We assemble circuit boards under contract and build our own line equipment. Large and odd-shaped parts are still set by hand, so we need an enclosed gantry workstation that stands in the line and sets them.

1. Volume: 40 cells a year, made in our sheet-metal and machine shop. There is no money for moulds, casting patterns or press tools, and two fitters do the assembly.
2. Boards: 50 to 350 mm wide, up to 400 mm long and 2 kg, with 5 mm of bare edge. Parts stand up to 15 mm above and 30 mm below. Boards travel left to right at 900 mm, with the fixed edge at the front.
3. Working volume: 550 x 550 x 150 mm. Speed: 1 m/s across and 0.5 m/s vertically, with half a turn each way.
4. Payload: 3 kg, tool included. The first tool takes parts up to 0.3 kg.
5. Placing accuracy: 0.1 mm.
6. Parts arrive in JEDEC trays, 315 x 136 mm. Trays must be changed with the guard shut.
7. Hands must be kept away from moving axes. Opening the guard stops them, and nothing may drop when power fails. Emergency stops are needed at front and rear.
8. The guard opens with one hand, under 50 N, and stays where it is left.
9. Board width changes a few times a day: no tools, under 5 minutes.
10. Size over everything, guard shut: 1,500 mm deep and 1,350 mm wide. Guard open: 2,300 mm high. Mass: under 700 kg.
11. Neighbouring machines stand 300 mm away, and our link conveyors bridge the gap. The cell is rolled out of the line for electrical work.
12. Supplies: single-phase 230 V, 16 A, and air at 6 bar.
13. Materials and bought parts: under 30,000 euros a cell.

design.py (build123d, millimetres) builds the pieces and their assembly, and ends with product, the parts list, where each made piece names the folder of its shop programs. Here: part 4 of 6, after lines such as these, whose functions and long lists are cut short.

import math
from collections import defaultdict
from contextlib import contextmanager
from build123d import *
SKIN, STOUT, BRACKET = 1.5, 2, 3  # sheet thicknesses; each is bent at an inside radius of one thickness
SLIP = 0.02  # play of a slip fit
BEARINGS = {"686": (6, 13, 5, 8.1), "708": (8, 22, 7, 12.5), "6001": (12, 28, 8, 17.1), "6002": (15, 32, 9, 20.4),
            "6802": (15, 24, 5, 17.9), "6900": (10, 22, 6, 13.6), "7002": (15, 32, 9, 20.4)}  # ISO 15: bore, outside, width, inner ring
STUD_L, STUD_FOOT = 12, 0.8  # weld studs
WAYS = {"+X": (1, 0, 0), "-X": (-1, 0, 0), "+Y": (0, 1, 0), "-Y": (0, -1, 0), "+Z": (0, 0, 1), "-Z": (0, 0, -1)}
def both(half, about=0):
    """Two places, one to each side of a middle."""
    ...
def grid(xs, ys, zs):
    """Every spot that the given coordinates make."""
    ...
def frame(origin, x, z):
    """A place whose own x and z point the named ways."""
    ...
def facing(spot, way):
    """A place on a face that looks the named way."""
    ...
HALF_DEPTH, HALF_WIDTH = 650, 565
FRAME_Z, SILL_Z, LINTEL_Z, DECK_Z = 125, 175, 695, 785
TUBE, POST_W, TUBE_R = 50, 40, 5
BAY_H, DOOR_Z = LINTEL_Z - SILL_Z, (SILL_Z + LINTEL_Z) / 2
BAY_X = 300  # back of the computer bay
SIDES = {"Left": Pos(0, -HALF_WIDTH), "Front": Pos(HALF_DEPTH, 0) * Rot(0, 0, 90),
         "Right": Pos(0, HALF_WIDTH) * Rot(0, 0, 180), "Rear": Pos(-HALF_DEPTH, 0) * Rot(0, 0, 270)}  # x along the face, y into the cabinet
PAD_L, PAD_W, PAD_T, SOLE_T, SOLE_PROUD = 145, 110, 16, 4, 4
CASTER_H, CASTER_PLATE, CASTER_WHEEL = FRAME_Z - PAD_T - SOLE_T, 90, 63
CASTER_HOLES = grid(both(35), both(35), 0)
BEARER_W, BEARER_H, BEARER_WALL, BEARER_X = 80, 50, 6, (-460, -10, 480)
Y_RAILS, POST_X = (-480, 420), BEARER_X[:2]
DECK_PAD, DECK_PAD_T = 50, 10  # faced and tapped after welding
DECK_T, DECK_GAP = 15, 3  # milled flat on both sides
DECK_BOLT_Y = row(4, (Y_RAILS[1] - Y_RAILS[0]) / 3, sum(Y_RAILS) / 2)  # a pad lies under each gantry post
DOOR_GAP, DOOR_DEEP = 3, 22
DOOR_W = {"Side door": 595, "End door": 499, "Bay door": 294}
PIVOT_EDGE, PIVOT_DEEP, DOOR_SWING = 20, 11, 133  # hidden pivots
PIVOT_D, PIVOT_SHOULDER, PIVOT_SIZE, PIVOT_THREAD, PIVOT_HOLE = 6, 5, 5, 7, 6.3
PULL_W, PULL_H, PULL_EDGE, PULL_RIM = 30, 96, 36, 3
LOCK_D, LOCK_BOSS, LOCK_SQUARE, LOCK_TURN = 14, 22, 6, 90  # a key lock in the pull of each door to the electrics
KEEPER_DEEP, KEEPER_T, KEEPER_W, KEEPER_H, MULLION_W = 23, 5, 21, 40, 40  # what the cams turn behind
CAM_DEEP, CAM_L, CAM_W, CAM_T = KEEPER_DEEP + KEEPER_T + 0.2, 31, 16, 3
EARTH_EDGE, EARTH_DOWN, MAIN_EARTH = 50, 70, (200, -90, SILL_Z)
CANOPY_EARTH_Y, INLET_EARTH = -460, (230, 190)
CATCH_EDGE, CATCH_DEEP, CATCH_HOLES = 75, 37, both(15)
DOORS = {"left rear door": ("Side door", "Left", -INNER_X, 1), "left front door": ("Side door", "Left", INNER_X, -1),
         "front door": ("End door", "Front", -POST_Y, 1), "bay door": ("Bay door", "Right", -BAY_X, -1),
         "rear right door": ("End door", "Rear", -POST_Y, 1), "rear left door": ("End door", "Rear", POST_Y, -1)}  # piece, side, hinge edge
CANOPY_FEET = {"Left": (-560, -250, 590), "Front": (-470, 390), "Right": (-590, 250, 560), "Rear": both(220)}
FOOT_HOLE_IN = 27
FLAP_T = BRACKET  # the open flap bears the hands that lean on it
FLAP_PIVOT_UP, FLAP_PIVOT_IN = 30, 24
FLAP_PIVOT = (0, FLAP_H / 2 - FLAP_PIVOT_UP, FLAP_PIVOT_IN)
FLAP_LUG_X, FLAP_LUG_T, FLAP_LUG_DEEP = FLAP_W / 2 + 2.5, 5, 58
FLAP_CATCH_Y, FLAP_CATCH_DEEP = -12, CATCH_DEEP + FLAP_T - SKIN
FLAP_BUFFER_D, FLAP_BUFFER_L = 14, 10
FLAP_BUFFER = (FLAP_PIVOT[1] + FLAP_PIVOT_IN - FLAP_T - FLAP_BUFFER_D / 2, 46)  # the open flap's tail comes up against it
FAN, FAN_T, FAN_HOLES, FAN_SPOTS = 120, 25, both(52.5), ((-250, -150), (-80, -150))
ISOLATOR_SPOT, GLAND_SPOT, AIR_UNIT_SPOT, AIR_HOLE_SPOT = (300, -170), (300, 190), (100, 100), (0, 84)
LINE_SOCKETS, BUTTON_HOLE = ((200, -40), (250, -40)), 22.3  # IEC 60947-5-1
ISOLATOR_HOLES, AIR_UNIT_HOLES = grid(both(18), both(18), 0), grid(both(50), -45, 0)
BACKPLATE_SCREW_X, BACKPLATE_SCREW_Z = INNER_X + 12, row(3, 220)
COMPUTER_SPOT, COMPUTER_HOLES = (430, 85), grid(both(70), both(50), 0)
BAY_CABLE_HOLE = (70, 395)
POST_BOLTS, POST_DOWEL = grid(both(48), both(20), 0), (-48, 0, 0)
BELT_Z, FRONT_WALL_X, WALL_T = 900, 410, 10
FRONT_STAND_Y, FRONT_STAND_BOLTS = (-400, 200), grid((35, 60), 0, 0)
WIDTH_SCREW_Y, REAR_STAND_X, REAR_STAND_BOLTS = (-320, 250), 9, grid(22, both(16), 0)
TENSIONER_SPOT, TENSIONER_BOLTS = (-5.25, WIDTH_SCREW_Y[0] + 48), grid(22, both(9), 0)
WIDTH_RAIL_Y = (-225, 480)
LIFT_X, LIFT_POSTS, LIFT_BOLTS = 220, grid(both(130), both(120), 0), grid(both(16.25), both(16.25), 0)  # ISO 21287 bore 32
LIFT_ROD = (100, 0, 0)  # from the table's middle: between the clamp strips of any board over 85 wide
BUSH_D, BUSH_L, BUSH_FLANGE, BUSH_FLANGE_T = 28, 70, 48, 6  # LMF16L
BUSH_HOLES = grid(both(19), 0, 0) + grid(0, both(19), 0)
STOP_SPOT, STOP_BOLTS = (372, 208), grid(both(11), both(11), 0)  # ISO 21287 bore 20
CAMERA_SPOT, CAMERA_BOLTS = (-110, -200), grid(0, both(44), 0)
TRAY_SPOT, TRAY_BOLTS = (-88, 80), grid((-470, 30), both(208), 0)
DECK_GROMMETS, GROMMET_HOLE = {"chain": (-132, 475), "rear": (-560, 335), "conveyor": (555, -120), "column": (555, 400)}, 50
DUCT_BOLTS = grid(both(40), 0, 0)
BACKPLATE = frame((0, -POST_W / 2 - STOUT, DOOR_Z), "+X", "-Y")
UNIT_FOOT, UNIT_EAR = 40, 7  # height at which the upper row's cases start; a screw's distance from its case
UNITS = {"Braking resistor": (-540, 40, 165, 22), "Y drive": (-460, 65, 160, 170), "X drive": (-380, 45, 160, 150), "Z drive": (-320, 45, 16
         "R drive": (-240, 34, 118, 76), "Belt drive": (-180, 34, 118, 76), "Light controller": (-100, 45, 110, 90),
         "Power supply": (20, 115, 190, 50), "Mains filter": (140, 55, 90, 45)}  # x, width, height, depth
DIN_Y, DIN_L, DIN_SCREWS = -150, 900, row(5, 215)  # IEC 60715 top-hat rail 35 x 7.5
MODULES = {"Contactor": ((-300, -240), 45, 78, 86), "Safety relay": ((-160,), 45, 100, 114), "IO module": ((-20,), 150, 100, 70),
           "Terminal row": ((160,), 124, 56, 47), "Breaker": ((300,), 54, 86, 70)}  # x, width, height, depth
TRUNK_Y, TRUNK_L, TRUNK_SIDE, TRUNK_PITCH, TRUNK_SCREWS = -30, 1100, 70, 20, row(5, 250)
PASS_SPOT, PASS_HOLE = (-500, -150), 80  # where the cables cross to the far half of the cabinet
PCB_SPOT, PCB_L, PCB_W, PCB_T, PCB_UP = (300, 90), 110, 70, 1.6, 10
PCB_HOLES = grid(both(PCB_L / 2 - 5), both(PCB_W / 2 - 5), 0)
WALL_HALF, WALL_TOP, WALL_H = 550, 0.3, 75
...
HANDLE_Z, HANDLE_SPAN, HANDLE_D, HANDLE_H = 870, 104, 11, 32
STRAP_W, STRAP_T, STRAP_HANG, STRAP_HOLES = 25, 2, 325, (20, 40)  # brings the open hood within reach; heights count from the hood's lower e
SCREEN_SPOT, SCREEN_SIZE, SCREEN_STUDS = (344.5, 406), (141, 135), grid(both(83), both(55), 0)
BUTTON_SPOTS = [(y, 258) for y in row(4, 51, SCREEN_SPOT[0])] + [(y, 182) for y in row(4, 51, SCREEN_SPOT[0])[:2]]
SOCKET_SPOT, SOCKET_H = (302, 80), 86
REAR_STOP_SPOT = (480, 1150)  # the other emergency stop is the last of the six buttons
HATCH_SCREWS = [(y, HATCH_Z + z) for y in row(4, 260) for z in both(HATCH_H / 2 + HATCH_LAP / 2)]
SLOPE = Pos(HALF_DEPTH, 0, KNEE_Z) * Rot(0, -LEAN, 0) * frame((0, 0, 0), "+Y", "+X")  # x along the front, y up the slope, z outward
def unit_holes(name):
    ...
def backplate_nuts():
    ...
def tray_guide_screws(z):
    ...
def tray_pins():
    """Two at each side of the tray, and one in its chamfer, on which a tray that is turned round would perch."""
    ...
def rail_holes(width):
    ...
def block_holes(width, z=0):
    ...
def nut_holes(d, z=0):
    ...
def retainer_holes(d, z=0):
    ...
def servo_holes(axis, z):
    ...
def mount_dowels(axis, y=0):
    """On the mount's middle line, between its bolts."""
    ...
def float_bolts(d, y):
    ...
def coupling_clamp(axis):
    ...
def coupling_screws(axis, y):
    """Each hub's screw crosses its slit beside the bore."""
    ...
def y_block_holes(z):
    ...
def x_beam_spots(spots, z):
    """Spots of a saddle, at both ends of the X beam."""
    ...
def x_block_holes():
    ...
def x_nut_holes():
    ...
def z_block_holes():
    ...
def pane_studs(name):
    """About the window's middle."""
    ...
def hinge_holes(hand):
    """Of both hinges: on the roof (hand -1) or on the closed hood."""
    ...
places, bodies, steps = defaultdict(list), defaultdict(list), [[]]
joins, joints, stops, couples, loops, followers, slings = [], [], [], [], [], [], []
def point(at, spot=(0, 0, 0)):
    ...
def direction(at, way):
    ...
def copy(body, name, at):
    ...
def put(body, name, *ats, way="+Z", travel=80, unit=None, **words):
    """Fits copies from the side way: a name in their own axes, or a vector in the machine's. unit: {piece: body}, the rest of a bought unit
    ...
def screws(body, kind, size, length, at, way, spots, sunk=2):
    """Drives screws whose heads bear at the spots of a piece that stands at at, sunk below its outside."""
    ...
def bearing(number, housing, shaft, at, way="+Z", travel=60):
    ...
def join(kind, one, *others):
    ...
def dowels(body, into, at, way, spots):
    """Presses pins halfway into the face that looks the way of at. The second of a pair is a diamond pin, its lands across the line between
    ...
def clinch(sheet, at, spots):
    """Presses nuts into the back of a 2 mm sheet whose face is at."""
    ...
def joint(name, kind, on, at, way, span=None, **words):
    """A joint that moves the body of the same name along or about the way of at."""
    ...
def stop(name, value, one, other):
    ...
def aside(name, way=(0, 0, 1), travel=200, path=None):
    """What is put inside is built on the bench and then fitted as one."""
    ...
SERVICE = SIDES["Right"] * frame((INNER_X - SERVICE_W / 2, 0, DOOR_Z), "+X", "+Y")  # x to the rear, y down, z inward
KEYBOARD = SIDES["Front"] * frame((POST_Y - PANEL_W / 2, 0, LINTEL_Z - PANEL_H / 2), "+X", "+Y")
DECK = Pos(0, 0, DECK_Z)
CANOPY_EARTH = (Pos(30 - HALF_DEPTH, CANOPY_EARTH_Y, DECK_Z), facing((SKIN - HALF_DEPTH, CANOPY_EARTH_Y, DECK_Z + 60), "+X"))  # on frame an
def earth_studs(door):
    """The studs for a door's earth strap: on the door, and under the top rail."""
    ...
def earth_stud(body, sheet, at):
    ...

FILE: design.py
def assemble_frame():
    """The frame is MIG welded and its panels are stitched in; then the deck's pads are faced and tapped, and it is coated as one."""
    with aside("base frame"):
        sills = {side: put("frame", f"{side} bottom rail", at * Pos(0, 0, FRAME_Z)) for side, at in SIDES.items()}
        corners = [("Left", "Front", 1, -1), ("Front", "Right", 1, 1), ("Right", "Rear", -1, 1), ("Rear", "Left", -1, -1)]
        pads = [Pos(sx * (HALF_DEPTH - PAD_L / 2), sy * (HALF_WIDTH - PAD_W / 2), CASTER_H) * Rot(0, 0, 90 + 90 * sy) for _, _, sx, sy in corners]
        for (a, b, _, _), at in zip(corners, pads):
            join("weld", sills[a], sills[b])
            join("weld", put("frame", "Caster pad", at * Pos(0, 0, SOLE_T), way="-Z"), sills[a], sills[b])
        floor = put("frame", "Floor", Pos(0, 0, SILL_Z))
        join("weld", floor, *sills.values())
        clinch(floor, Pos(*COMPUTER_SPOT, SILL_Z), COMPUTER_HOLES)
        post_x, post_y = HALF_DEPTH - TUBE / 2, HALF_WIDTH - POST_W / 2
        stands = [("Frame post", Pos(sx * post_x, sy * post_y, DOOR_Z), (a, b)) for a, b, sx, sy in corners]
        stands += [("Frame post", Pos(BAY_X - TUBE / 2, post_y, DOOR_Z), ("Right",)), ("Centre post", Pos(post_x, 0, DOOR_Z), ("Front",)),
                   ("Centre post", Pos(-post_x, 0, DOOR_Z) * Rot(0, 180, 0), ("Rear",))]
        posts = [put("frame", name, at, way=WAYS["+Z"]) for name, at, _ in stands]
        lintels = {side: put("frame", f"{side} top rail", at * Pos(0, 0, LINTEL_Z), travel=120) for side, at in SIDES.items()}
        for post, (_, _, sides) in zip(posts, stands):
            join("weld", post, *[rails[side] for rails in (sills, lintels) for side in sides])
        for a, b, _, _ in corners:
            join("weld", lintels[a], lintels[b])
        join("weld", put("frame", "Mullion", SIDES["Left"] * Pos(0, 0, DOOR_Z), way="-Y"), sills["Left"], lintels["Left"])
        for side, post, hand in (("Front", posts[5], -1), ("Rear", posts[6], -1), ("Rear", posts[6], 1)):
            join("weld", post, put("frame", "Lock keeper", SIDES[side] * Pos(hand * (POST_W + KEEPER_W) / 2, 0, DOOR_Z), way="-Y"))
        join("weld", put("frame", "Bay wall", Pos(BAY_X - TUBE_R, 0, SILL_Z), way="+X", travel=100), floor, posts[4])
        for x in BEARER_X:
            bearer = put("frame", "Deck bearer", Pos(x, 0, DECK_Z - DECK_T - DECK_PAD_T - BEARER_H / 2), travel=120)
            join("weld", bearer, lintels["Left"], lintels["Right"], *put("frame", "Deck pad", *[Pos(x, y, DECK_Z - DECK_T) for y in DECK_BOLT_Y]))
        service = put("frame", "Service panel", SERVICE, way="-Z")
        join("weld", service, sills["Right"], lintels["Right"], posts[2], posts[4])
        with aside("keyboard panel", WAYS["+X"]):
            panel = put("frame", "Keyboard panel", KEYBOARD)
            join("weld", panel, *put("frame", "Flap lug", *[KEYBOARD * Pos(x, 0, 0) for x in both(FLAP_LUG_X + FLAP_LUG_T / 2)]))
        join("weld", panel, lintels["Front"], posts[1], posts[5])
        earth_stud("frame", floor, Pos(*MAIN_EARTH))
        earth_stud("frame", service, SERVICE * Pos(*INLET_EARTH, SKIN))
        earth_stud("frame", lintels["Rear"], CANOPY_EARTH[0])
        for door, (_, side, _, _) in DOORS.items():
            earth_stud("frame", lintels[side], earth_studs(door)[1])
    for at in pads:
        put("frame", "Caster plate", at, way="-Z")
        put("frame", "Caster", at, way="-Z", unit={"Caster star wheel": "frame"})
        screws("frame", "Cap", 8, 20, at * Pos(0, 0, -4), "-Z", CASTER_HOLES)


def fit_button(name, at):
    put("frame", name, at, travel=60)
    put("frame", "Button nut", at * facing((0, 0, -SKIN), "-Z"), travel=50)

def assemble_electrics():
    with aside("backplate", path=[[0, -30, 0], [1400, 0, 0]]):
        plate = put("frame", "Backplate", BACKPLATE)
        clinch(plate, BACKPLATE, backplate_nuts())
        join("snap", put("frame", "Backplate grommet", BACKPLATE * Pos(*PASS_SPOT)), plate)
        for name, (x, _, height, _) in UNITS.items():
            put("frame", name, BACKPLATE * Pos(x, UNIT_FOOT + height / 2))
            screws("frame", "Cap", 4, 8, BACKPLATE * Pos(0, 0, 3), "+Z", unit_holes(name))
        put("frame", "Wire duct", BACKPLATE * Pos(0, TRUNK_Y))
        screws("frame", "Button", 4, 6, BACKPLATE, "+Z", grid(TRUNK_SCREWS, TRUNK_Y, 2))
        rail = put("frame", "DIN rail", BACKPLATE * Pos(0, DIN_Y))
        screws("frame", "Button", 4, 6, BACKPLATE, "+Z", grid(DIN_SCREWS, DIN_Y, 1))
        for name, (xs, *_) in MODULES.items():
            for x in xs:
                join("snap", put("frame", name, BACKPLATE * Pos(x, DIN_Y)), rail)
        board = BACKPLATE * Pos(*PCB_SPOT)
        join("press", plate, *put("frame", "Standoff", *[board * Pos(x, y, -STOUT) for x, y, _ in PCB_HOLES], way="-Z", travel=15))
        put("frame", "Output board", board * Pos(0, 0, PCB_UP))
        screws("frame", "Button", 3, 6, board * Pos(0, 0, PCB_UP + PCB_T), "+Z", PCB_HOLES)
    for x in both(BACKPLATE_SCREW_X):
        screws("frame", "Cap", 5, 10, BACKPLATE, "+Z", grid(x, BACKPLATE_SCREW_Z, 0), sunk=40)
    join("snap", put("frame", "Bay grommet", facing((BAY_X - TUBE_R, BAY_CABLE_HOLE[0], SILL_Z + BAY_CABLE_HOLE[1]), "+X")), "Bay wall-1")
    put("frame", "Computer", Pos(*COMPUTER_SPOT, SILL_Z), path=[[0, 0, 10], [0, 120, 0], [500, 0, 0]])
    screws("frame", "Cap", 4, 8, Pos(*COMPUTER_SPOT, SILL_Z + 3), "+Z", COMPUTER_HOLES)
    for spot in FAN_SPOTS:
        put("frame", "Fan", SERVICE * Pos(*spot, SKIN))
        put("frame", "Fan guard", SERVICE * facing((*spot, 0), "-Z"))
        screws("frame", "Button", 4, 35, SERVICE * Pos(*spot, -3), "-Z", grid(FAN_HOLES, FAN_HOLES, 0))
        put("frame", "Lock nut M4", *[SERVICE * Pos(*spot) * Pos(*hole) for hole in grid(FAN_HOLES, FAN_HOLES, SKIN + FAN_T)], travel=15)
    for spot in LINE_SOCKETS:
        fit_button("Line socket", SERVICE * facing((*spot, 0), "-Z"))
    put("frame", "Isolator", SERVICE * Pos(*ISOLATOR_SPOT, SKIN))
    put("frame", "Isolator knob", SERVICE * facing((*ISOLATOR_SPOT, 0), "-Z"))
    screws("frame", "Button", 4, 16, SERVICE * Pos(*ISOLATOR_SPOT, -4), "-Z", ISOLATOR_HOLES)
    put("frame", "Gland", SERVICE * facing((*GLAND_SPOT, 0), "-Z"))
    put("frame", "Gland nut", SERVICE * Pos(*GLAND_SPOT, SKIN))
    join("snap", put("frame", "Hose grommet", SERVICE * facing((*AIR_HOLE_SPOT, 0), "-Z")), "Service panel-1")
    air = SERVICE * Pos(*AIR_UNIT_SPOT)
    put("frame", "Air unit", air, way="-Z")
    screws("frame", "Button", 5, 12, air * Pos(0, 0, -3), "-Z", AIR_UNIT_HOLES)
    put("frame", "Lock nut M5", *[air * Pos(x, y, SKIN) for x, y, _ in AIR_UNIT_HOLES])


def assemble_doors():
    """The five doors to the electrics open with a key only; the bay door leads to the computer alone."""
    pulls = {"Side door": "Green pull", "End door": "Black pull", "Bay door": "White pull"}
    posts = {"left rear door": 4, "left front door": 1, "front door": 1, "bay door": 5, "rear right door": 3, "rear left door": 4}
    for name, (piece, side, edge, hand) in DOORS.items():
        pivot = SIDES[side] * Pos(edge + hand * (DOOR_GAP + PIVOT_EDGE), PIVOT_DEEP, 0)
        at = pivot * Pos(0, 0, DOOR_Z) * Rot(0, 90 - 90 * hand, 0)
        pull_at, lock = at * facing((DOOR_W[piece] - PIVOT_EDGE - PULL_EDGE, -PIVOT_DEEP, 0), "-Y"), piece != "Bay door" and f"{name} lock"
        seat_at = pivot * Pos(hand * (DOOR_W[piece] - PIVOT_EDGE - CATCH_EDGE), CATCH_DEEP - PIVOT_DEEP, SILL_Z)
        catch = put("frame", "Catch", seat_at, travel=30)
        screws("frame", "Button", 4, 10, seat_at, "+Z", grid(CATCH_HOLES, 0, 4))
        put("frame", "Pivot washer", pivot * Pos(0, 0, SILL_Z), travel=10)
        with aside(name, direction(at, "-Y"), 80):
            door = put(name, piece, at)
            earth_stud(name, door, earth_studs(name)[0])
            pull = put(name, pulls[piece], pull_at, unit={pulls[piece].replace("pull", "lock"): lock} if lock else None)
            join("snap", pull[0] if lock else pull, door)
        inward = lambda far: [far * v for v in direction(pivot, "+Y")]
        for z, way, sign in ((SILL_Z, "+Z", 1), (LINTEL_Z, "-Z", -1)):
            put("frame", "Pivot screw", pivot * facing((0, 0, z + sign * PIVOT_SHOULDER), way), path=[[0, 0, 16 * sign], inward(100), [0, 0, DECK_Z]])
        joint(name, "hinge", "frame", at, "-Z", (0, DOOR_SWING), **({"after": {lock: LOCK_TURN}} if lock else {}))
        stop(name, 0, door, catch)
        stop(name, DOOR_SWING, door, f"Frame post-{posts[name]}")
        if lock:
            way_in = [inward(40), [100 * v for v in direction(at, "-X")], [0, 0, DECK_Z]]
            put(lock, "Lock cam", pull_at, path=way_in)
            put(lock, "Lock nut M5", pull_at * facing((0, 0, -CAM_DEEP - CAM_T), "-Z"), path=way_in)
            joint(lock, "hinge", name, pull_at, "+Z", (0, LOCK_TURN), holds_by=pull)
            stop(lock, 0, *pull)
            stop(lock, LOCK_TURN, *pull)


def assemble_flap():
    """A fingertip on the flap's lower edge tips it out, and wave washers brake its fall; the keyboard is held on it by foam tape."""
    seat_at = KEYBOARD * Location(Plane((-FLAP_LUG_X, FLAP_CATCH_Y, FLAP_CATCH_DEEP), x_dir=(0, 1, 0), z_dir=(1, 0, 0)))
    catch = put("frame", "Flap catch", seat_at, travel=30)
    screws("frame", "Button", 4, 10, seat_at, "+Z", grid(CATCH_HOLES, 0, 4))
    pivots = [KEYBOARD * Pos(0, FLAP_PIVOT[1], 0) * Rot(0, 0, turn) for turn in (0, 180)]
    for x, way in zip(both(FLAP_LUG_X), ("+X", "-X")):
        buffer_at = KEYBOARD * facing((x, *FLAP_BUFFER), way)
        buffer = put("frame", "Flap buffer", buffer_at, travel=20)
        screws("frame", "Cap", 6, 16, buffer_at, "+Z", [(0, 0, FLAP_BUFFER_L)])
    with aside("keyboard flap", WAYS["+X"]):
        flap = put("flap", "Keyboard flap", KEYBOARD)
        join("weld", flap, *put("flap", "Flap ear", *[at * Pos(FLAP_LUG_X - DOOR_GAP, 0, 0) for at in pivots]))
        join("glue", put("flap", "Keyboard", KEYBOARD * Pos(0, -10, FLAP_T)), flap)
    for at in pivots:
        on_lug = at * facing((FLAP_LUG_X, 0, FLAP_PIVOT_IN), "-X")
        put("frame", "Pivot washer", on_lug, way=WAYS["-X"], travel=40)
        put("frame", "Wave washer", on_lug * Pos(0, 0, DOOR_GAP + SKIN), travel=10)
        put("frame", "Pivot screw", on_lug * Pos(0, 0, PIVOT_SHOULDER), travel=16)
    joint("flap", "hinge", "frame", KEYBOARD * Pos(*FLAP_PIVOT), "+X", (0, 90), holds_by=[catch, flap])
    stop("flap", 0, flap, catch)
    stop("flap", 90, flap, buffer)


def assemble_deck():
    lift_at, stop_at = DECK * Pos(LIFT_X, 0), DECK * Pos(*STOP_SPOT) * Rot(0, 0, 180)
    rod_at = lift_at * Pos(*LIFT_ROD)
    with aside("deck"):
        deck = put("frame", "Deck", DECK)
        lift = put("frame", "Lift cylinder", rod_at * Pos(0, 0, -DECK_T - LIFT_BODY), way="-Z", unit={"Lift rod": "lift"})
        screws("frame", "Cap", 6, 25, rod_at, "+Z", LIFT_BOLTS)
        join("snap", put("frame", "Deck grommet", DECK * facing((*DECK_GROMMETS["chain"], -DECK_T), "-Z")), deck)
        # The belts slow to 0.1 m/s before a board meets the stop, by their step count from the entry sensor.
        stopper = put("frame", "Stop cylinder", stop_at, unit={"Stop rod": "board stop"})
        join("press", put("board stop", "Stop cap", stop_at * Pos(0, 0, STOP_TOP - STOP_CAP[1]), travel=20), stopper[1])
        screws("frame", "Cap", 5, 25, stop_at * Pos(0, 0, -DECK_T), "-Z", STOP_BOLTS)
    screws("frame", "Countersunk", 10, 30, DECK, "+Z", grid(BEARER_X, DECK_BOLT_Y, 0))
    for name, spot in DECK_GROMMETS.items():
        if name != "chain":
            join("snap", put("frame", "Deck grommet", DECK * Pos(*spot)), deck)
    for spot in LIFT_POSTS:
        put("frame", "Ball bush", lift_at * Pos(*spot))
        screws("frame", "Button", 4, 16, lift_at * Pos(*spot) * Pos(0, 0, BUSH_FLANGE_T), "+Z", BUSH_HOLES)
    table_at = lift_at * Pos(0, 0, TABLE_Z)
    with aside("lift table"):  # the posts' screws stay slack until the table stands in its bushes
        put("lift", "Lift table", table_at)
        put("lift", "Lift post", *[table_at * Pos(*spot) for spot in LIFT_POSTS], way="-Z")
        screws("lift", "Button", 8, 16, table_at * Pos(0, 0, TABLE_GRIP), "+Z", LIFT_POSTS, sunk=TABLE_T)
    screws("lift", "Button", 8, 16, table_at * Pos(0, 0, TABLE_GRIP), "+Z", [LIFT_ROD], sunk=TABLE_T)
    for name, at, stroke, (cylinder, rod) in (("lift", rod_at, LIFT_STROKE, lift), ("board stop", stop_at, STOP_STROKE, stopper)):
        joint(name, "slide", "frame", at, "+Z", (0, stroke))
        stop(name, 0, rod, cylinder)
        stop(name, stroke, rod, cylinder)
    for name, spot in zip(PINS_OUT, PIN_SPOTS):  # they are lifted out for a change of width, and set again to suit the board
        at = table_at * Pos(*spot) * Pos(0, 0, TABLE_T)
        joint(name, "slide", "lift", at, "+Z", (0, PINS_OUT[name]), comes_out=True)
        stop(name, 0, put(name, "Support pin", at, travel=20), "Lift table-1")
    put("frame", "Part camera", DECK * Pos(*CAMERA_SPOT), travel=150)
    screws("frame", "Cap", 5, 12, DECK * Pos(*CAMERA_SPOT, 4), "+Z", CAMERA_BOLTS)
    stand_at, top = DECK * Pos(*TRAY_SPOT), DECK * Pos(*TRAY_SPOT, TRAY_STAND_H)
    with aside("tray stand"):
        clinch(put("frame", "Tray stand", stand_at), top, tray_guide_screws(0))
        put("frame", "Tray guide", *[top * Pos(sum(TRAY_STAND_X) / 2, 0) * Rot(0, 0, turn) * Pos(0, TRAY_GUIDE_Y) for turn in (0, 180)])
        screws("frame", "Button", 4, 16, top, "+Z", tray_guide_screws(TRAY_GUIDE_H))
        magnets = [top * facing((SLIDE_X[1] + MAGNET_H, y, MAGNET_UP), "-X") for y in MAGNET_Y]
        put("frame", "Tray magnet", *magnets, travel=20)
        put("frame", "Lock nut M4", *[at * facing((0, 0, -STOUT), "-Z") for at in magnets], travel=15)
    screws("frame", "Cap", 5, 12, stand_at * Pos(0, 0, STOUT), "+Z", TRAY_BOLTS)


def assemble_tray_slide():
    """Trays are changed from outside, through the rear wall, while the hood stays shut."""
    at = Pos(*TRAY_SPOT, TRAY_Z)
    with aside("tray slide", WAYS["-X"], SLIDE_X[1] - SLIDE_X[0]):
        drawer = put("tray slide", "Tray slide", at)
        join("press", drawer, *put("tray slide", "Tray pin", *[at * Pos(*spot) for spot in tray_pins()], way="-Z", travel=20))
        join("rests", put("tray slide", "Parts tray", at), drawer)
    joint("tray slide", "slide", "frame", at, "-X", (0, SLIDE_X[1] - SLIDE_X[0]), comes_out=True, holds_by=["Tray magnet-1", drawer])
    stop("tray slide", 0, drawer, "Tray magnet-1")


def along_x(x, y, z, hand=1):
    """A place on the conveyor whose z points along hand * x and whose y points up."""
    return frame((x, y, BELT_Z + z), "+Y" if hand > 0 else "-Y", "+X" if hand > 0 else "-X")


def dress_wall(side, body, x, hand, pulley_body):
    """A wall with its guides, pulleys, belt and clamp strip."""
    at = Pos(x, 0, BELT_Z) * Rot(0, 0, 90 - 90 * hand)
    wall = put(body, f"{side.title()} wall", Pos(x, 0, BELT_Z))
    put(body, "Belt rail", at, way="+X")
    screws(body, "Countersunk", 4, 20, at, "+X", grid(BELT_IN + BELT_W, RAIL_SCREW_Y, RAIL_SCREW_Z))
    pulley_at = along_x(x, PULLEY_Y, PULLEY_Z, hand)
    outer, inner = bearing("6802", body, pulley_body, pulley_at * Pos(0, 0, -BEARINGS["6802"][2]))
    keepers = [along_x(x, y, z, hand) for y, z in KEEPERS]
    put(body, "Keeper", *keepers, travel=10)
    put(body, "Button screw M4x10", *[keeper * Pos(0, 0, 1) for keeper in keepers], travel=12)
    pulley = put(pulley_body, "Drive pulley", pulley_at)
    join("press", outer, wall)
    join("press", inner, pulley)
    join("snap", put(pulley_body, "Circlip 15", pulley_at * Pos(0, 0, -BEARINGS["6802"][2] - 1), way="-Z", travel=20), pulley)
    idlers = []
    for k, (y, z) in enumerate(IDLERS):
        name, idler_at = f"{side} idler {k + 1}", along_x(x, y, z, hand)
        idlers.append((name, put(body, "Idler hub", idler_at, unit={"Idler": name})[1], k > 1))
        screws(body, "Countersunk", 5, 25 if k else 35, idler_at, "+Z", [(0, 0, IDLER_HUB)])
        if not k:
            put(body, "Lock nut M5", idler_at * facing((0, 0, -WALL_T), "-Z"), travel=20)
        joint(name, "hinge", body, idler_at * Pos(0, 0, BELT_IN + BELT_W / 2), "+Z")
    # An endless belt, laid over the pulleys with the end idler slack and the hexagon shaft drawn back
    belt = put(body, "Edge belt", Pos(x + hand * (BELT_IN + BELT_W / 2), 0, BELT_Z), in_place="wound")
    for name, idler, crossed in idlers:
        couples.append({"follows": name, "drive": pulley_body, "between": [idler, pulley], "belt": belt, **({"crossed": True} if crossed else {})})
    put(body, "Edge guide", at * Pos(0, 0, WALL_TOP))
    put(body, "Clamp lip", at * Pos(0, 0, WALL_TOP + GUIDE_T))
    screws(body, "Button", 4, 10, at, "+Z", grid(-WALL_T / 2, GUIDE_SCREW_Y[:2] + GUIDE_SCREW_Y[5:], WALL_TOP + GUIDE_T))
    screws(body, "Button", 4, 12, at, "+Z", grid(-WALL_T / 2, GUIDE_SCREW_Y[2:5], WALL_TOP + GUIDE_T + STOUT))
    guides = [along_x(x, y, z, hand) for y, z in STRIP_GUIDES]
    put(body, "Strip spacer", *guides)
    strip = put(f"{side} clamp", "Clamp strip", at * Pos(STRIP_IN, 0, 0), way="+X")
    put(body, "Strip screw", *[guide * Pos(0, 0, 16) for guide in guides], travel=30)
    joint(f"{side} clamp", "slide", body, at * Pos(STRIP_IN, 0, STRIP_GUIDES[0][1]), "+Z", (0, LIFT_STROKE))
    followers.append({"joint": f"{side} clamp", "between": [strip, "Lift table-1"], "toward": -1})
    return wall, pulley


def assemble_conveyor():
    front, outside = Pos(FRONT_WALL_X, 0, BELT_Z), FRONT_WALL_X + WALL_T
    screw_ats = [along_x(REAR_STAND_X, y, PULLEY_Z) for y in WIDTH_SCREW_Y]
    names = (("handwheel", "Handwheel"), ("link screw", "Link"))
    shaft_at = along_x(HEX_REAR_X, PULLEY_Y, PULLEY_Z)
    feet = [Pos(REAR_WALL_X, y, DECK_Z + RAILS["width"]["top"]) for y in WIDTH_RAIL_Y]
    for y, foot in zip(WIDTH_RAIL_Y, feet):  # the rear wall rides on these rails; the lead screws only push it
        put("frame", "Width rail", DECK * Pos(WIDTH_RAIL_X, y), travel=30)
        screws("frame", "Cap", 4, 16, DECK * Pos(WIDTH_RAIL_X, y), "+Z", grid(rail_holes("width"), 0, RAILS["width"]["grip"]), sunk=8)
        put("width", "Width block", DECK * Pos(REAR_WALL_X + WALL_FOOT_L / 2, y), way="-X", travel=140)
        put("width", "Wall foot", foot)
        screws("width", "Cap", 4, 35, foot * Pos(WALL_FOOT_L / 2, 0), "+Z", block_holes("width", WALL_FOOT_GRIP), sunk=8)
    with aside("conveyor", travel=300):
        front_wall, front_pulley = dress_wall("front", "frame", FRONT_WALL_X, -1, "belts")
        for y in FRONT_STAND_Y:
            put("frame", "Front stand", DECK * Pos(FRONT_WALL_X, y), way="-Z")
            screws("frame", "Cap", 5, 25, Pos(FRONT_WALL_X, y, BELT_Z + WALL_BOTTOM - 17), "-Z", STAND_SCREWS)
        for y in BOARD_SENSOR_Y:
            sensor_at = along_x(FRONT_WALL_X, y, sum(BOARD_SENSOR_Z) / 2, -1)
            put("frame", "Board sensor", sensor_at)
            screws("frame", "Cap", 3, 16, sensor_at, "+Z", grid(0, both(8), 10))
        front_rings = [bearing("6900", "frame", body, at * Pos(0, 0, WIDTH_THREAD), way="-Z") for (body, _), at in zip(names, screw_ats)]
        with aside("rear wall", WAYS["-X"], 60):
            rear_wall, rear_pulley = dress_wall("rear", "width", REAR_WALL_X, 1, "rear pulley")
            units = []
            for (body, piece), at in zip(names, screw_ats):
                nut_at = at * Pos(0, 0, REAR_WALL_X - WALL_T - REAR_STAND_X)
                units.append([copy("width", f"{piece} nut", nut_at), copy(body, f"{piece} screw", at)])
                steps[-1].append({"put": units[-1], "from": [-1, 0, 0], "travel": 400})
                screws("width", "Cap", 4, 12, nut_at, "-Z", grid(WIDTH_NUT_HOLES, WIDTH_NUT_HOLES, -6))
            collar_at = along_x(REAR_WALL_X + BOARD_W - WIDTH_RANGE[0], WIDTH_SCREW_Y[0], PULLEY_Z)
            collar = put("handwheel", "Stop collar", collar_at, travel=130)
            screws("handwheel", "Set", 5, 6, collar_at, "+Y", [(0, WIDTH_SCREW_D / 2 + 6, 6)])
        links = []
        for (body, _), at, y, (_, screw), rings in zip(names, screw_ats, WIDTH_SCREW_Y, units, front_rings):
            outer, inner = bearing("6900", "frame", body, at * Pos(0, 0, -BEARINGS["6900"][2]), way="-Z")
            join("press", outer, put("frame", "Rear stand", DECK * Pos(REAR_STAND_X, y), way="-X"))
            join("press", rings[0], front_wall)
            join("press", screw, inner, rings[1])
            link_at = along_x(REAR_STAND_X - REAR_STAND_T - 2, y, PULLEY_Z, -1)
            links.append(put(body, "Link pulley", link_at))
            screws(body, "Set", 3, 4, link_at, "+Y", [(0, WIDTH_JOURNAL / 2 + 4, 15.5)])
            joint(body, "hinge", "frame", at, "+Z")
        link_belt = put("frame", "Link belt", along_x(REAR_STAND_X - REAR_STAND_T - 2, WIDTH_SCREW_Y[1], PULLEY_Z, -1), in_place="wound")
        wheel_at = along_x(outside + 1, WIDTH_SCREW_Y[0], PULLEY_Z)
        put("handwheel", "Handwheel", wheel_at)
        screws("handwheel", "Set", 5, 6, wheel_at, "+Y", [(0, WIDTH_JOURNAL / 2 + 6, 7)])
        shaft = put("belts", "Hexagon shaft", shaft_at, travel=430)
        screws("belts", "Set", 4, 6, along_x(FRONT_WALL_X, PULLEY_Y, PULLEY_Z, -1), "+Y", [(0, HEX_FLATS / 2 + 6, PULLEY_SET_IN)])
        driven_at = along_x(outside + 0.5, PULLEY_Y, PULLEY_Z)
        driven = put("belts", "Motor pulley", driven_at)
        screws("belts", "Set", 3, 4, driven_at, "+Y", [(0, HEX_END_D / 2 + 4, 15.5)])
    for y in FRONT_STAND_Y:
        screws("frame", "Cap", 8, 25, DECK * Pos(FRONT_WALL_X, y, STAND_FOOT), "+Z", FRONT_STAND_BOLTS)
    for y in WIDTH_SCREW_Y:
        screws("frame", "Cap", 8, 25, DECK * Pos(REAR_STAND_X, y, STAND_FOOT), "+Z", REAR_STAND_BOLTS)
    for y in WIDTH_RAIL_Y:
        screws("width", "Cap", 5, 50, Pos(REAR_WALL_X + WALL_FOOT_L, y, BELT_Z + WALL_FOOT_SCREW_Z), "+X", grid(0, WALL_FOOT_SCREW_Y, 0))

    idler_at = along_x(*TENSIONER_SPOT, TENSIONER_Z, -1)
    put("frame", "Tensioner", DECK * Pos(*TENSIONER_SPOT), travel=150)
    screws("frame", "Cap", 5, 12, DECK * Pos(*TENSIONER_SPOT, BRACKET), "+Z", TENSIONER_BOLTS)
    tensioner = put("frame", "Idler hub", idler_at, unit={"Idler": "link idler"}, path=[[0, 0, -5], [-20, 0, 0], [0, 0, 300]])[1]
    screws("frame", "Countersunk", 5, 35, idler_at, "+Z", [(0, 0, IDLER_HUB)])
    put("frame", "Lock nut M5", idler_at * facing((0, 0, -BRACKET), "-Z"), travel=20)
    joint("link idler", "hinge", "frame", idler_at * Pos(0, 0, BELT_IN + BELT_W / 2), "+Z")

    guard_at, guard_front = front * Pos(WALL_T, 0, 0), front * Pos(WALL_T + GUARD_T, 0, 0)
    motor_at = along_x(outside + GUARD_T + MOTOR_PLATE_T, BELT_MOTOR_Y, BELT_MOTOR_Z, -1)
    driver_at = along_x(outside + 0.5, BELT_MOTOR_Y, BELT_MOTOR_Z)
    put("frame", "Belt guard", guard_at, way="+X")
    screws("frame", "Cap", 5, 20, guard_at * Pos(12, 0, 0), "+X", GUARD_SCREWS)
    with aside("belt motor", WAYS["+X"], 80):
        put("frame", "Belt motor", motor_at, unit={"Belt motor rotor": "belt motor"})
        put("frame", "Motor plate", guard_front, way="-X")
        screws("frame", "Cap", 4, 10, motor_at, "-Z", grid(NEMA23_HOLES, NEMA23_HOLES, -5))
        driver = put("belt motor", "Motor pulley", driver_at, way="-Z")
        screws("belt motor", "Set", 3, 4, driver_at, "+Y", [(0, HEX_END_D / 2 + 4, 15.5)])
    slope = math.degrees(math.asin((PULLEY_Z - BELT_MOTOR_Z) / BELT_CENTRES))
    # This belt goes on with the motor, and over the shaft's pulley through the open window while the plate stands forward
    motor_belt = put("frame", "Motor belt", driver_at * Rot(0, 0, slope), in_place="wound")
    screws("frame", "Cap", 5, 16, guard_front * Pos(MOTOR_PLATE_T, 0, 0), "+X", MOTOR_PLATE_SCREWS)
    put("frame", "Belt cover", guard_front, way="+X")
    screws("frame", "Button", 4, 10, guard_front * Pos(SKIN, 0, 0), "+X", COVER_SCREWS)
    for y in VALVE_Y:
        put("frame", "Valve", along_x(outside, y, VALVE_Z))
        screws("frame", "Cap", 4, 25, along_x(outside, y, VALVE_Z), "+Z", grid(VALVE_HOLES, 0, 18))
    put("frame", "Air tank", along_x(outside, TANK_Y, TANK_Z))
    screws("frame", "Cap", 4, 12, along_x(outside, TANK_Y, TANK_Z), "+Z", grid(TANK_HOLES, 0, 4))
    put("frame", "Lamp bracket", guard_front, way="+X")
    screws("frame", "Cap", 5, 16, guard_front, "+X", grid(LAMP_POST_T, LAMP_SCREW_Y, LAMP_POST_Z))
    put("frame", "Bar light", guard_front * Pos(LAMP_POST_T, 0, LAMP_Z), way="+X")
    screws("frame", "Cap", 5, 16, guard_front, "-X", grid(0, LAMP_SCREW_Y, LAMP_Z))
    board_at = Pos(FRONT_WALL_X - GUIDE_IN - (BOARD_W + BOARD_PLAY) / 2, 0, BELT_Z)
    put("board", "Workpiece", board_at, way="-Y", travel=800)

    span = (BOARD_W - WIDTH_RANGE[1], BOARD_W - WIDTH_RANGE[0])
    joint("width", "slide", "frame", Pos(REAR_WALL_X, WIDTH_SCREW_Y[0], BELT_Z + PULLEY_Z), "+X", span, after=PINS_OUT)
    stop("width", span[0], units[0][0], "Rear stand-1")
    stop("width", span[1], units[0][0], collar)
    joint("belts", "hinge", "frame", along_x(FRONT_WALL_X, PULLEY_Y, PULLEY_Z), "+Z")
    joint("rear pulley", "hinge", "width", along_x(REAR_WALL_X, PULLEY_Y, PULLEY_Z), "+Z")
    joint("belt motor", "hinge", "frame", driver_at, "+Z")
    joint("board", "slide", "frame", board_at, "+Y", (0, 800), loose=True)  # the belts carry it along by friction
    couples.extend([{"follows": "handwheel", "drive": "width", "ratio": -360 / WIDTH_LEAD, "between": units[0][::-1], "unit": True},
                    {"follows": "link screw", "drive": "width", "ratio": -360 / WIDTH_LEAD, "between": units[1][::-1], "unit": True},
                    {"follows": "link screw", "drive": "handwheel", "between": links[::-1], "belt": link_belt},
                    {"follows": "link idler", "drive": "link screw", "between": [tensioner, links[1]], "belt": link_belt, "crossed": True},
                    {"follows": "belt motor", "drive": "belts", "between": [driver, driven], "belt": motor_belt},
                    {"follows": "rear pulley", "drive": "belts", "ratio": 1, "between": [rear_pulley, shaft]}])


Y_SCREW = frame((Y_SCREW_START, Y_SCREW_Y, Y_BEAM_TOP - Y_BEAM_H / 2), "+Z", "+X")
X_BEAM = Pos(BEAM_X, GANTRY_Y, X_BEAM_Z)
X_SCREW = frame((BEAM_X - X_SCREW_BACK, X_SCREW_START, X_BEAM_Z + X_BEAM_H / 2 + MOUNTS["X"]["high"]), "-X", "+Y")


def lay_rail(width, fixed, moving, at, offset):
    """A rail along the x of at, whose two blocks stand offset from its middle; gives the blocks."""
    size = RAILS[width]
    put(fixed, f"Rail {width}", at, travel=30)
    screws(fixed, "Cap", size["size"], 16, at, "+Z", grid(rail_holes(width), 0, size["grip"]))
    return [put(moving, f"Block {width}", at * Pos(x, 0, 0), way="+X", travel=size["length"] / 2 - x + size["long"])
            for x in both(BLOCK_SPAN[width] / 2, offset)]


def slide(name, on, at, way, span, movers, bumpers):
    joint(name, "slide", on, at, way, span)
    for value, one, other in zip(span, movers, bumpers):
        stop(name, value, one, other)


def overrun(span, by=OVERTRAVEL):
    return span[0] - by, span[1] + by


def fit_screw(axis, fixed, moving, base, at, nut, housing, housing_at):
    """Builds a ball screw up, bolts it on base and couples the motor. nut: the flange's place along it. Gives the nut and its bumpers."""
    mount, servo, rotor = MOUNTS[axis], SERVOS[axis], f"{axis} screw"
    d = mount["screw"]
    size, far, clamp, bumpers = BALL_SCREWS[d], FLOATS[d], coupling_clamp(axis), []
    pair, tail, thread = BEARINGS[size["pair"]][2], BEARINGS[size["tail"]][2], size["thread"]
    dowels(fixed, base, at, "+Y", mount_dowels(axis, -mount["high"]))
    with aside(rotor, direction(at, "+Y"), 120):
        unit = [copy(rotor, f"Ball screw {d}", at), copy(moving, f"Ball nut {d}", at * Pos(0, 0, nut))]
        steps[-1].append({"put": unit})
        put(moving, housing, housing_at, way=direction(at, "+Z"), travel=thread)
        screws(moving, "Cap", size["size"], 20, at * Pos(0, 0, nut), "-Z", nut_holes(d))
        if d == 20:
            bumpers = [put(fixed, "Bumper 20", at * Pos(0, 0, z), way=way, travel=120)
                       for z, way in ((size["retainer"][1], "-Z"), (thread + far["start"] - BUMPERS[d][2], "+Z"))]
        ends = [put(fixed, f"Retainer {d}", at, way="-Z")]
        for k in (1, 2):
            join("press", bearing(size["pair"], fixed, rotor, at * Pos(0, 0, -k * pair), way="-Z")[1], unit[0])
        put(fixed, f"{axis} drive mount", at, way="-Z")
        screws(fixed, "Cap", size["retainer"][3], 12 if d == 20 else 10, at, "+Z", retainer_holes(d, size["retainer"][1]), sunk=30)
        put(rotor, f"Locknut {d}", at * facing((0, 0, -2 * pair), "-Z"), travel=100)
        join("press", bearing(size["tail"], fixed, rotor, at * Pos(0, 0, thread))[1], unit[0])
        join("snap", put(rotor, f"Circlip {BEARINGS[size['tail']][0]}", at * Pos(0, 0, thread + tail), travel=20), unit[0])
        ends.append(put(fixed, f"Float housing {d}", at * Pos(0, 0, thread + far["start"])))
        for bumper, end in zip(bumpers, ends):
            join("glue", bumper, end)
    screws(fixed, "Cap", 6, 30 if d == 20 else 25, at * Pos(0, -mount["floor"], 0), "+Y", mount["bolts"], sunk=70)
    # The far housing finds its place from the screw, and is tightened with the nut run up to it.
    screws(fixed, "Cap", far["size"], far["long"], at, "+Y", float_bolts(d, far["grip"] - far["high"]), sunk=30)
    coupling = put(rotor, f"{axis} coupling", at, way="-Z", travel=100)
    motor_at = at * Pos(0, 0, -mount["face"])
    shaft = put(fixed, f"{axis} servo", motor_at, way="-Z", unit={f"{axis} servo rotor": rotor, f"{axis} servo encoder": fixed})[1]
    screws(rotor, "Cap", clamp["size"], clamp["long"], at, "+Y", coupling_screws(axis, clamp["seat"]), sunk=40)
    join("clamp", coupling, unit[0], shaft)
    screws(fixed, "Cap", servo["size"], 16, motor_at, "-Z", servo_holes(axis, -7))
    joint(rotor, "hinge", fixed, at, "+Z")
    couples.append({"follows": rotor, "drive": moving, "ratio": (360 if axis == "Z" else -360) / size["lead"], "between": unit, "unit": True})
    return [unit[1]] * 2, bumpers


def fit_sensors(body, ats, name="Axis sensor"):
    for at in ats:
        put(body, name, at, travel=14)
        screws(body, "Button", 3, 20, at, "+Z", grid(SENSOR_HOLES, 0, SENSOR_SIDE))

def screw_sensors(at, axis):
    return [at * frame((SENSOR_OFF, -MOUNTS[axis]["high"], z), "+X", "+Y") for z in SENSOR_PLACES]


def fit_chain(axis, fixed, moving, at, moved, arm_holes, size):
    put(fixed, "Chain tray", at, way="+Y")
    screws(fixed, "Button", 5, 10, at, "+Y", [(CHAIN_TRAY_MID + x, STOUT - CHAIN_OFF, CHAIN_TRAY_UP) for x in CHAIN_TRAY_HOLES])
    arm_at = at * Pos(moved + CHAIN_END / 2, 0, 2 * CHAIN_R + CHAIN_H)
    with aside(f"{axis} chain"):
        chain = put(fixed, f"{axis} chain", at)
        join("snap", put(fixed, "Chain end", at, way="+X", travel=40), chain)
        join("snap", put(moving, "Chain end", arm_at * Pos(-CHAIN_END / 2, 0, 0) * Rot(180, 0, 0), way="+X", travel=40), chain)
    screws(fixed, "Button", 4, 6, at, "-Z", grid(CHAIN_END / 2, CHAIN_HOLES, -STOUT))
    put(moving, f"{axis} chain arm", arm_at)
    screws(moving, "Button", size, 12, arm_at, "+Z", grid(0, arm_holes, BRACKET))
    screws(moving, "Button", 4, 8, arm_at, "+Z", grid(0, CHAIN_HOLES, BRACKET))
    slings.append([chain, fixed, moving])


def assemble_y_axis():
    for k, (x, y, _) in enumerate(grid(POST_X, Y_RAILS, 0)):
        dowels("frame", "Deck-1", DECK * Pos(x, y), "+Z", [POST_DOWEL])
        with aside(f"post {k + 1}", travel=40):  # welded, then faced at both ends to one height, and drilled
            foot = put("frame", "Post foot", DECK * Pos(x, y))
            join("weld", put("frame", "Post tube", DECK * Pos(x, y, POST_PLATE_T)), foot, put("frame", "Post cap", Pos(x, y, Y_BEAM_UNDER)))
        screws("frame", "Cap", 10, 25, DECK * Pos(x, y, POST_PLATE_T), "+Z", POST_BOLTS, sunk=150)
    for y, side, hand in zip(Y_RAILS, ("Left", "Right"), (1, -1)):
        beam = put("frame", f"{side} Y beam", Pos(0, y, Y_BEAM_TOP))  # the left one is tightened last, as the dowelled X beam draws it parallel
        for x in POST_X:
            screws("frame", "Cap", 8, 20, Pos(x, y, Y_BEAM_UNDER - POST_PLATE_T), "-Z", CAP_BOLTS)
        join("press", put("frame", "Y beam plug", facing((Y_BEAM_ENDS[1], y, Y_BEAM_TOP - Y_BEAM_H / 2), "+X")), beam)
        lay_rail(20, "frame", "Y", Pos(Y_RAIL_X, y, Y_BEAM_TOP - RAIL_SEAT), -sum(Y_RANGE) / 2)
        saddle_at = Pos(BEAM_X, y, SADDLE_Z)
        saddle = put("Y", f"{side} saddle", saddle_at)
        screws("Y", "Cap", 5, 16, saddle_at, "+Z", y_block_holes(10))
        dowels("Y", saddle, saddle_at, "+Z", [(X_BEAM_DOWEL[0], hand * X_BEAM_DOWEL[1], SADDLE_T)])
    screws("frame", "Button", 5, 10, Pos(0, Y_RAILS[1], Y_BEAM_UNDER), "-Z", grid(NOSE_SCREW_X, 0, 0))
    fit_sensors("frame", screw_sensors(Y_SCREW, "Y"))
    nut = NUT_START - Y_RANGE[0]
    housing_at = Y_SCREW * Pos(0, 0, nut + NUT_FLANGE + NUT_HOUSING_L / 2)
    ends = fit_screw("Y", "frame", "Y", beam, Y_SCREW, nut, "Nut housing", housing_at)
    slide("Y", "frame", Pos(BEAM_X - Y_BLOCKS_BACK, Y_RAILS[1], SADDLE_Z), "+X", overrun(Y_RANGE), *ends)
    screws("Y", "Cap", 6, 20, housing_at, "+X", grid(NUT_REACH + 9, *NUT_HOUSING_SCREWS))
    put("frame", "Cable duct", DECK * Pos(*DECK_GROMMETS["chain"]), way="+Y")
    screws("frame", "Cap", 5, 12, DECK * Pos(*DECK_GROMMETS["chain"], 4), "+Z", DUCT_BOLTS)
    fit_chain("Y", "frame", "Y", Y_CHAIN, -sum(Y_RANGE) / 2, Y_ARM_HOLES, 5)


def assemble_x_axis():
    beam = put("Y", "X beam", X_BEAM)
    screws("Y", "Cap", 8, 25, X_BEAM, "+Z", x_beam_spots(X_BEAM_BOLTS, BEAM_WALL - X_BEAM_H / 2), sunk=X_BEAM_H)
    for y, way in zip(both(X_BEAM_L / 2), ("-Y", "+Y")):
        join("press", put("Y", "X beam plug", X_BEAM * facing((RAIL_SEAT - X_BEAM_W / 2, y, 0), way), travel=20), beam)
    for z in both(X_RAIL_OFF):
        lay_rail(20, "Y", "X", X_BEAM * frame((0, 0, z), "+Y", "+X"), -sum(X_RANGE) / 2)
    fit_sensors("Y", screw_sensors(X_SCREW, "X"))
    nut = NUT_START - X_RANGE[0]
    ends = fit_screw("X", "Y", "X", beam, X_SCREW, nut, "Nut housing", X_SCREW * Pos(0, 0, nut + NUT_FLANGE + NUT_HOUSING_L / 2) * Rot(0, 0, 180))
    slide("X", "Y", Pos(BEAM_X + RAILS[20]["top"], HEAD_Y, X_BEAM_Z), "+Y", overrun(X_RANGE), *ends)
    fit_chain("X", "Y", "X", X_CHAIN, -sum(X_RANGE) / 2, X_ARM_HOLES, 4)


HEAD = Pos(BEAM_X + RAILS[20]["top"] + PLATE_T, HEAD_Y, X_BEAM_Z)
Z_SCREW = HEAD * frame((MOUNTS["Z"]["high"], 0, Z_SCREW_START), "+Y", "-Z")
SPINDLE = HEAD * Pos(TOOL_X, TOOL_Y, SLIDER_Z[0])
R_MOTOR = SPINDLE * Pos(0, 0, SPINE_H + R_PLATE_T)
ELBOW = HEAD * Pos(TOOL_X, TOOL_Y, SLEEVE_Z[1]) * Rot(0, 0, -60)
FLANGE = SPINDLE * Pos(0, 0, -SPINDLE_DOWN)
TOOL = point(FLANGE, (0, 0, -NOZZLE_L - PLUNGER_L - CUP_H))


def assemble_z_axis():
    carriage = put("X", "Carriage", HEAD, way="+X")
    screws("X", "Cap", 5, 16, HEAD * Pos(9.5 - PLATE_T, 0, 0), "+X", x_block_holes())
    screws("X", "Cap", 6, 20, HEAD * Pos(8.5 - PLATE_T, 0, 0), "+X", x_nut_holes())
    dowels("X", carriage, HEAD, "+X", Z_BASE_DOWELS)
    with aside("Z base", WAYS["+X"]):
        put("X", "Z base", HEAD)
        for y in Z_RAIL_Y:
            at = HEAD * frame((PLATE_T, y, Z_RAIL_MID), "+Z", "+X")
            blocks = lay_rail(15, "X", "Z", at, -sum(Z_RANGE) / 2)
        bumpers = put("X", "Bumper 15", *[HEAD * facing(spot, "+X") for spot in Z_BUMPER_SPOTS], travel=30)
        screws("X", "Cap", 4, 25, HEAD * Pos(BUMPERS[15][2], 0, 0), "+X", Z_BUMPER_SPOTS)
        fit_sensors("X", [HEAD * frame((PLATE_T + RAIL_SEAT, Z_SENSOR_Y, z), "+Z", "+X") for z in Z_SENSOR_Z], "Z sensor")
    screws("X", "Cap", 6, 20, HEAD * Pos(8.5, 0, 0), "+X", Z_BASE_SCREWS)
    nut = Z_SCREW_START - SLIDER_Z[1] - Z_NUT_T - NUT_FLANGE
    bracket_at = Z_SCREW * Pos(0, 0, nut + NUT_FLANGE)
    fit_screw("Z", "X", "Z", carriage, Z_SCREW, nut, "Z nut bracket", bracket_at)
    slider_at = HEAD * Pos(SLIDER_X, 0, SLIDER_Z[0])
    slider = put("Z", "Slider", slider_at, way="+X")
    screws("Z", "Cap", 4, 12, slider_at * Pos(7, 0, 0), "+X", z_block_holes())
    screws("Z", "Cap", 5, 40, slider_at, "+Z", grid(SLIDER_T / 2, Z_NUT_SCREWS, SLIDER_Z[1] - SLIDER_Z[0] + Z_NUT_T))
    dowels("Z", slider, slider_at * Pos(SLIDER_T, TOOL_Y), "+X", HOUSING_DOWELS)
    slide("Z", "X", HEAD * Pos(SLIDER_X, 0, Z_BLOCKS_MID), "+Z", overrun(Z_RANGE, Z_OVERTRAVEL), blocks, bumpers[2:])
    for name, (y, z) in (("Junction box", JUNCTION_SPOT), ("Ejector", EJECTOR_SPOT)):
        put("X", name, HEAD * facing((0, y, z), "+X"))
        screws("X", "Button", 4, 12, HEAD * Pos(3, y, z), "+X", grid(0, 0, HEAD_BOX_HOLES))


def assemble_spindle():
    width, plunger_at = BEARINGS["6001"][2], FLANGE * Pos(0, 0, -NOZZLE_L)
    with aside("spindle", WAYS["+X"], 120):
        housing = put("Z", "Spindle housing", SPINDLE)
        outer, lower = bearing("6001", "Z", "R", SPINDLE, way="-Z")
        join("press", housing, outer)
        put("Z", "Keeper", *[SPINDLE * facing(spot, "-Z") for spot in SPINDLE_KEEPERS], travel=10)
        screws("Z", "Button", 4, 10, SPINDLE * Pos(0, 0, -1), "-Z", SPINDLE_KEEPERS)
        spindle = put("R", "Spindle", SPINDLE, way="-Z", travel=SPINDLE_UP + 10)
        put("R", "Spindle spacer", SPINDLE * Pos(0, 0, width), travel=SPINDLE_UP)
        join("press", spindle, lower, bearing("6001", "Z", "R", SPINDLE * Pos(0, 0, HOUSING_H - width))[1])
        put("R", "Spindle locknut", SPINDLE * Pos(0, 0, HOUSING_H))
        put("R", "Spindle seal", SPINDLE * Pos(0, 0, sum(SPINDLE_GROOVE) / 2), travel=20)
        with aside("R motor"):
            back = R_MOTOR * Pos(0, 0, NEMA17_L)
            put("Z", "R motor plate", SPINDLE * Pos(0, 0, SPINE_H))
            rotor = put("Z", "R motor", R_MOTOR, unit={"R motor rotor": "R"})[1]
            screws("Z", "Cap", 3, 14, SPINDLE * Pos(0, 0, SPINE_H), "-Z", NEMA17_HOLES)
            put("Z", "Swivel seal", back * Pos(0, 0, -R_BACK_PILOT[1]), travel=20)
            cap = put("Z", "Swivel cap", back, travel=20)
            screws("Z", "Cap", 3, 10, back * Pos(0, 0, SWIVEL_FLANGE[1]), "+Z", R_BACK_HOLES)
            # Retaining compound holds and seals the tube in the cap and the coupling on the hollow shaft; they come off with the motor.
            join("glue", put("Z", "Feed tube", back * Pos(0, 0, SWIVEL_H - SWIVEL_SOCKET[1])), cap)
            join("glue", put("R", "R coupling", SPINDLE, way="-Z"), rotor)
        screws("Z", "Cap", 4, 20, R_MOTOR, "+Z", R_PLATE_SCREWS)  # the coupling has centred the motor by now
        screws("R", "Set", 4, 6, SPINDLE, "+Y", [(0, r + 6, z) for r, z in zip((SPINDLE_FLATS[1][1], (R_SHAFT_D - SLIP) / 2), R_COUPLING_SCREWS)])
        flange = put("R", "Tool flange", FLANGE, way="-Z")
        screws("R", "Set", 5, 8, FLANGE, "+Y", [(0, SPINDLE_FLATS[0][1] + 8, FLANGE_SCREW_Z)])
        join("press", flange, *put("R", "Tool dowel", *[FLANGE * Pos(x, y, -5) for x, y, _ in TOOL_DOWELS], way="-Z"))
        put("R", "Tool seal", FLANGE * Pos(0, 0, -0.6), way="-Z")
        put("R", "Nozzle", FLANGE, way="-Z")
        screws("R", "Cap", 5, 12, FLANGE * Pos(0, 0, -NOZZLE_T), "-Z", TOOL_HOLES)
        plunger = put("R", "Plunger case", plunger_at, way="-Z", unit={"Plunger stem": "plunger"})  # with thread sealant
        put("plunger", "Cup", plunger_at * Pos(0, 0, -PLUNGER_L), way="-Z")
    screws("Z", "Cap", 5, 35, SPINDLE * Pos(HOUSING_BACK + 25, 0, 0), "+X", HOUSING_SCREWS)
    put("Z", "Head camera", SPINDLE * Pos(HOUSING_FRONT, 0, 0), way="+X")
    screws("Z", "Cap", 4, 12, SPINDLE * Pos(HOUSING_FRONT + 4, 0, 0), "+X", HEAD_CAMERA_SCREWS)
    put("X", "Sleeve arm", HEAD, path=[[0, 0, 20], [0, 80, 0]])
    screws("X", "Cap", 4, 20, HEAD * Pos(ARM_FOOT, 0, 0), "+X", ARM_SCREWS)  # tightened with the slider up, where the tube centres the sleeve
    sleeve_at = HEAD * Pos(TOOL_X, TOOL_Y, 0)
    with aside("sleeve"):
        sleeve = put("X", "Sleeve", sleeve_at)
        put("X", "Sleeve seal", sleeve_at * Pos(0, 0, SLEEVE_Z[0] + SEAL_BUSH_L), way="-Z")
        join("press", put("X", "Seal bush", sleeve_at * Pos(0, 0, SLEEVE_Z[0]), way="-Z"), sleeve)
        put("X", "Elbow", ELBOW)
    screws("X", "Set", 4, 8, sleeve_at, "+X", [(SLEEVE_NECK / 2 + 8, 0, sum(ARM_Z) / 2)])
    joint("R", "hinge", "Z", SPINDLE, "+Z", (-180, 180))
    slide("plunger", "R", plunger_at, "+Z", (0, PLUNGER_STROKE), [plunger[1]] * 2, [plunger[0]] * 2)


HINGE = Pos(HINGE_X, 0, ROOF_Z + HINGE_UP)
HOOD = HINGE * Rot(0, -HOOD_OPEN, 0) * HINGE.inverse()
BEHIND_SLOPE = SLOPE * Pos(0, 0, -SKIN)
INWARD = Rot(0, 180, 0)
HOOD_EARTH = facing((HINGE_X, HINGE_Y[0] + 80, ROOF_Z - SKIN - HINGE_BAR_H / 2), "+X")


def weld_studs(body, sheet, at, spots):
    """Capacitor-discharge studs on the sheet's face at."""
    join("weld", sheet, *put(body, "Weld stud", *[at * Pos(*spot) for spot in spots], travel=15))


def hang(body, name, at, spots, **words):
    """A pane or panel on its studs."""
    put(body, name, at * Pos(0, 0, STUD_FOOT), travel=30, **words)
    put(body, "Flange nut M4", *[at * Pos(x, y, STUD_FOOT + PANE_T) for x, y, _ in spots], travel=15)


def assemble_canopy():
    """TIG stitched in a jig, dressed, and coated as one; glazed and fitted out before it is lowered over the gantry."""
    windows = {side: frame((WINDOWS[side][0][0], sign * (HALF_WIDTH - SKIN), WINDOWS[side][0][1]), "+X" if sign > 0 else "-X", "-Y" if sign > 0 else "+Y")
               for side, sign in (("Left", -1), ("Right", 1))}
    screen, rim_ys = BEHIND_SLOPE * Pos(*SCREEN_SPOT) * INWARD, (OPENING_Y[0] - RIM_T / 2, OPENING_Y[1] + RIM_T / 2)
    with aside("canopy", travel=1000):
        skins = {"Rear": put("frame", "Roof", Pos())}
        bar = put("frame", "Hinge bar", Pos(), way="-Z")
        join("weld", bar, skins["Rear"])
        bands = [put("frame", name, Pos(), way="+X") for name in ("Pillar", "Column")]
        for side, sign, band, rim, y in zip(("Left", "Right"), (-1, 1), bands, ("Pillar rim", "Column rim"), rim_ys):
            bow = put("frame", "Bow", Pos(0, sign * (HALF_WIDTH - BOW_DEEP)), way=(0, sign, 0))
            skins[side] = put("frame", f"{side} wall", Pos(0, sign * (HALF_WIDTH - SKIN / 2)), way=(0, sign, 0))
            join("weld", bow, skins["Rear"], band, skins[side], bar)
            join("weld", band, skins["Rear"])
            join("weld", put("frame", rim, Pos(0, y), way=(0, -sign, 0)), band, bar)
            join("weld", skins[side], put("frame", "Wall rib", Pos(sum(RIB_X) / 2, sign * (HALF_WIDTH - SKIN), RIB_Z) * Rot(0, 0, 90 + 90 * sign), way="+Y"))
            weld_studs("frame", skins[side], windows[side], pane_studs(side))
        for side, at in SIDES.items():
            for k, x in enumerate(CANOPY_FEET[side]):
                join("weld", put("frame", "Canopy foot", at * Pos(x, SKIN, DECK_Z), way="-Z"), skins.get(side) or bands[k])
        join("weld", skins["Rear"], *put("frame", "Weld nut", *[facing((SKIN - HALF_DEPTH, y, z), "+X") for y, z in HATCH_SCREWS], travel=15))
        weld_studs("frame", bands[1], screen, SCREEN_STUDS)
        earth_stud("frame", bar, HOOD_EARTH)
        earth_stud("frame", skins["Rear"], CANOPY_EARTH[1])
        for side, at in windows.items():
            hang("frame", f"{side} pane", at, pane_studs(side), path=[[100 * v for v in direction(at, "+Z")], [0, 0, -DECK_Z]])
        hang("frame", "Touch panel", screen, SCREEN_STUDS)
        for spot in BUTTON_SPOTS:
            fit_button("Stop button" if spot == BUTTON_SPOTS[-1] else "Push button", SLOPE * Pos(*spot))
        fit_button("Stop button", facing((-HALF_DEPTH, *REAR_STOP_SPOT), "-X"))
        join("snap", put("frame", "Service socket", SLOPE * Pos(*SOCKET_SPOT)), bands[1])
        for y, way in zip(OPENING_Y, ("+Y", "-Y")):
            at = facing((sum(REST_X) / 2, y, REST_Z), way)
            put("frame", "Hood rest", at)
            screws("frame", "Button", 4, 12, at, "-Z", grid(REST_HOLES, 0, -RIM_T))
        at = SLOPE * frame((OPENING_Y[0], SWITCH_UP, -SWITCH_DEEP), "+Y", "+X")
        put("frame", "Hood switch", at)
        screws("frame", "Button", 4, 10, at, "-Z", grid(SWITCH_HOLES, 0, -RIM_T))
    for side, at in SIDES.items():
        for spot in grid(CANOPY_FEET[side], FOOT_HOLE_IN, DECK_Z + BRACKET):
            inward = [40 * v for v in direction(at, "+Y")]
            put("frame", "Cap screw M5x10", at * Pos(*spot), path=[[0, 0, 200], inward, [0, HOOD_Y - point(at, spot)[1] - inward[1], 0], [1400, 0, 0]])
    buffers = put("frame", "Hood buffer", *[facing(spot, "-Z") for spot in BUFFER_SPOTS], way="-Z", travel=30)
    join("glue", "Front top rail-1", *buffers)
    put("frame", "Hatch", Pos(-HALF_DEPTH, 0), way="-X")
    screws("frame", "Button", 5, 10, Pos(), "-X", [(-HALF_DEPTH - SKIN, y, z) for y, z in HATCH_SCREWS])

    window = HOOD * BEHIND_SLOPE * Pos(*WINDOWS["Hood"][0]) * INWARD
    with aside("hood"):
        hood = put("hood", "Hood", HOOD)
        plate = put("hood", "Hood plate", HOOD, way="-Z")
        join("weld", hood, plate)
        for y, way in zip(both(HOOD_W / 2 - RIM_T / 2, HOOD_Y), ("-Y", "+Y")):
            for name in ("Hood rim", "Hood heel"):
                join("weld", put("hood", name, HOOD * Pos(0, y), way=way), hood, plate)
        weld_studs("hood", hood, window, pane_studs("Hood"))
        hang("hood", "Hood pane", window, pane_studs("Hood"))
        at = HOOD * facing((HALF_DEPTH, HOOD_Y, HANDLE_Z), "+X")
        put("hood", "Handle", at)
        screws("hood", "Button", 6, 12, at, "-Z", grid(both(HANDLE_SPAN / 2), 0, -SKIN))
        at = HOOD * Pos(HALF_DEPTH, 0, HOOD_LOW)
        put("hood", "Pull strap", at, way="+X")
        screws("hood", "Button", 5, 12, at, "+X", grid(STRAP_T, 0, STRAP_HOLES))
        put("hood", "Lock nut M5", *[at * facing((-SKIN, 0, z), "-X") for z in STRAP_HOLES], travel=15)
        at = HOOD * SLOPE * frame((HOOD_Y - HOOD_W / 2 + RIM_T, SWITCH_UP, -MAGNET_DEEP), "+Y", "+X")
        put("hood", "Switch magnet", at, travel=20)
        screws("hood", "Countersunk", 4, 10, at, "-Z", grid(SWITCH_HOLES, 0, -RIM_T))
        for side, y in zip(("Left", "Right"), HINGE_Y):
            leaves = [copy("frame", f"{side} fixed leaf", HINGE * Pos(0, y)), copy("hood", "Moving leaf", HOOD * HINGE * Pos(0, y))]
            steps[-1].append({"put": leaves, "from": direction(HOOD, "+Z"), "travel": 60})
        screws("hood", "Button", 5, 20, HOOD * Pos(0, 0, HINGE_LEAF), "+Z", hinge_holes(1))
        put("hood", "Lock nut M5", *[HOOD * facing((x, y, z - SKIN - HOOD_PLATE_T), "-Z") for x, y, z in hinge_holes(1)], travel=15)
    screws("frame", "Button", 5, 16, Pos(0, 0, HINGE_LEAF), "+Z", hinge_holes(-1))
    joint("hood", "hinge", "frame", HINGE * Pos(0, HOOD_Y), "+Y", (0, HOOD_OPEN), holds_by=leaves)
    stop("hood", 0, *leaves)
    stop("hood", HOOD_OPEN, hood, buffers[0])


# ---- Cables and hoses
cables, passing, lanes = [], defaultdict(int), defaultdict(int)
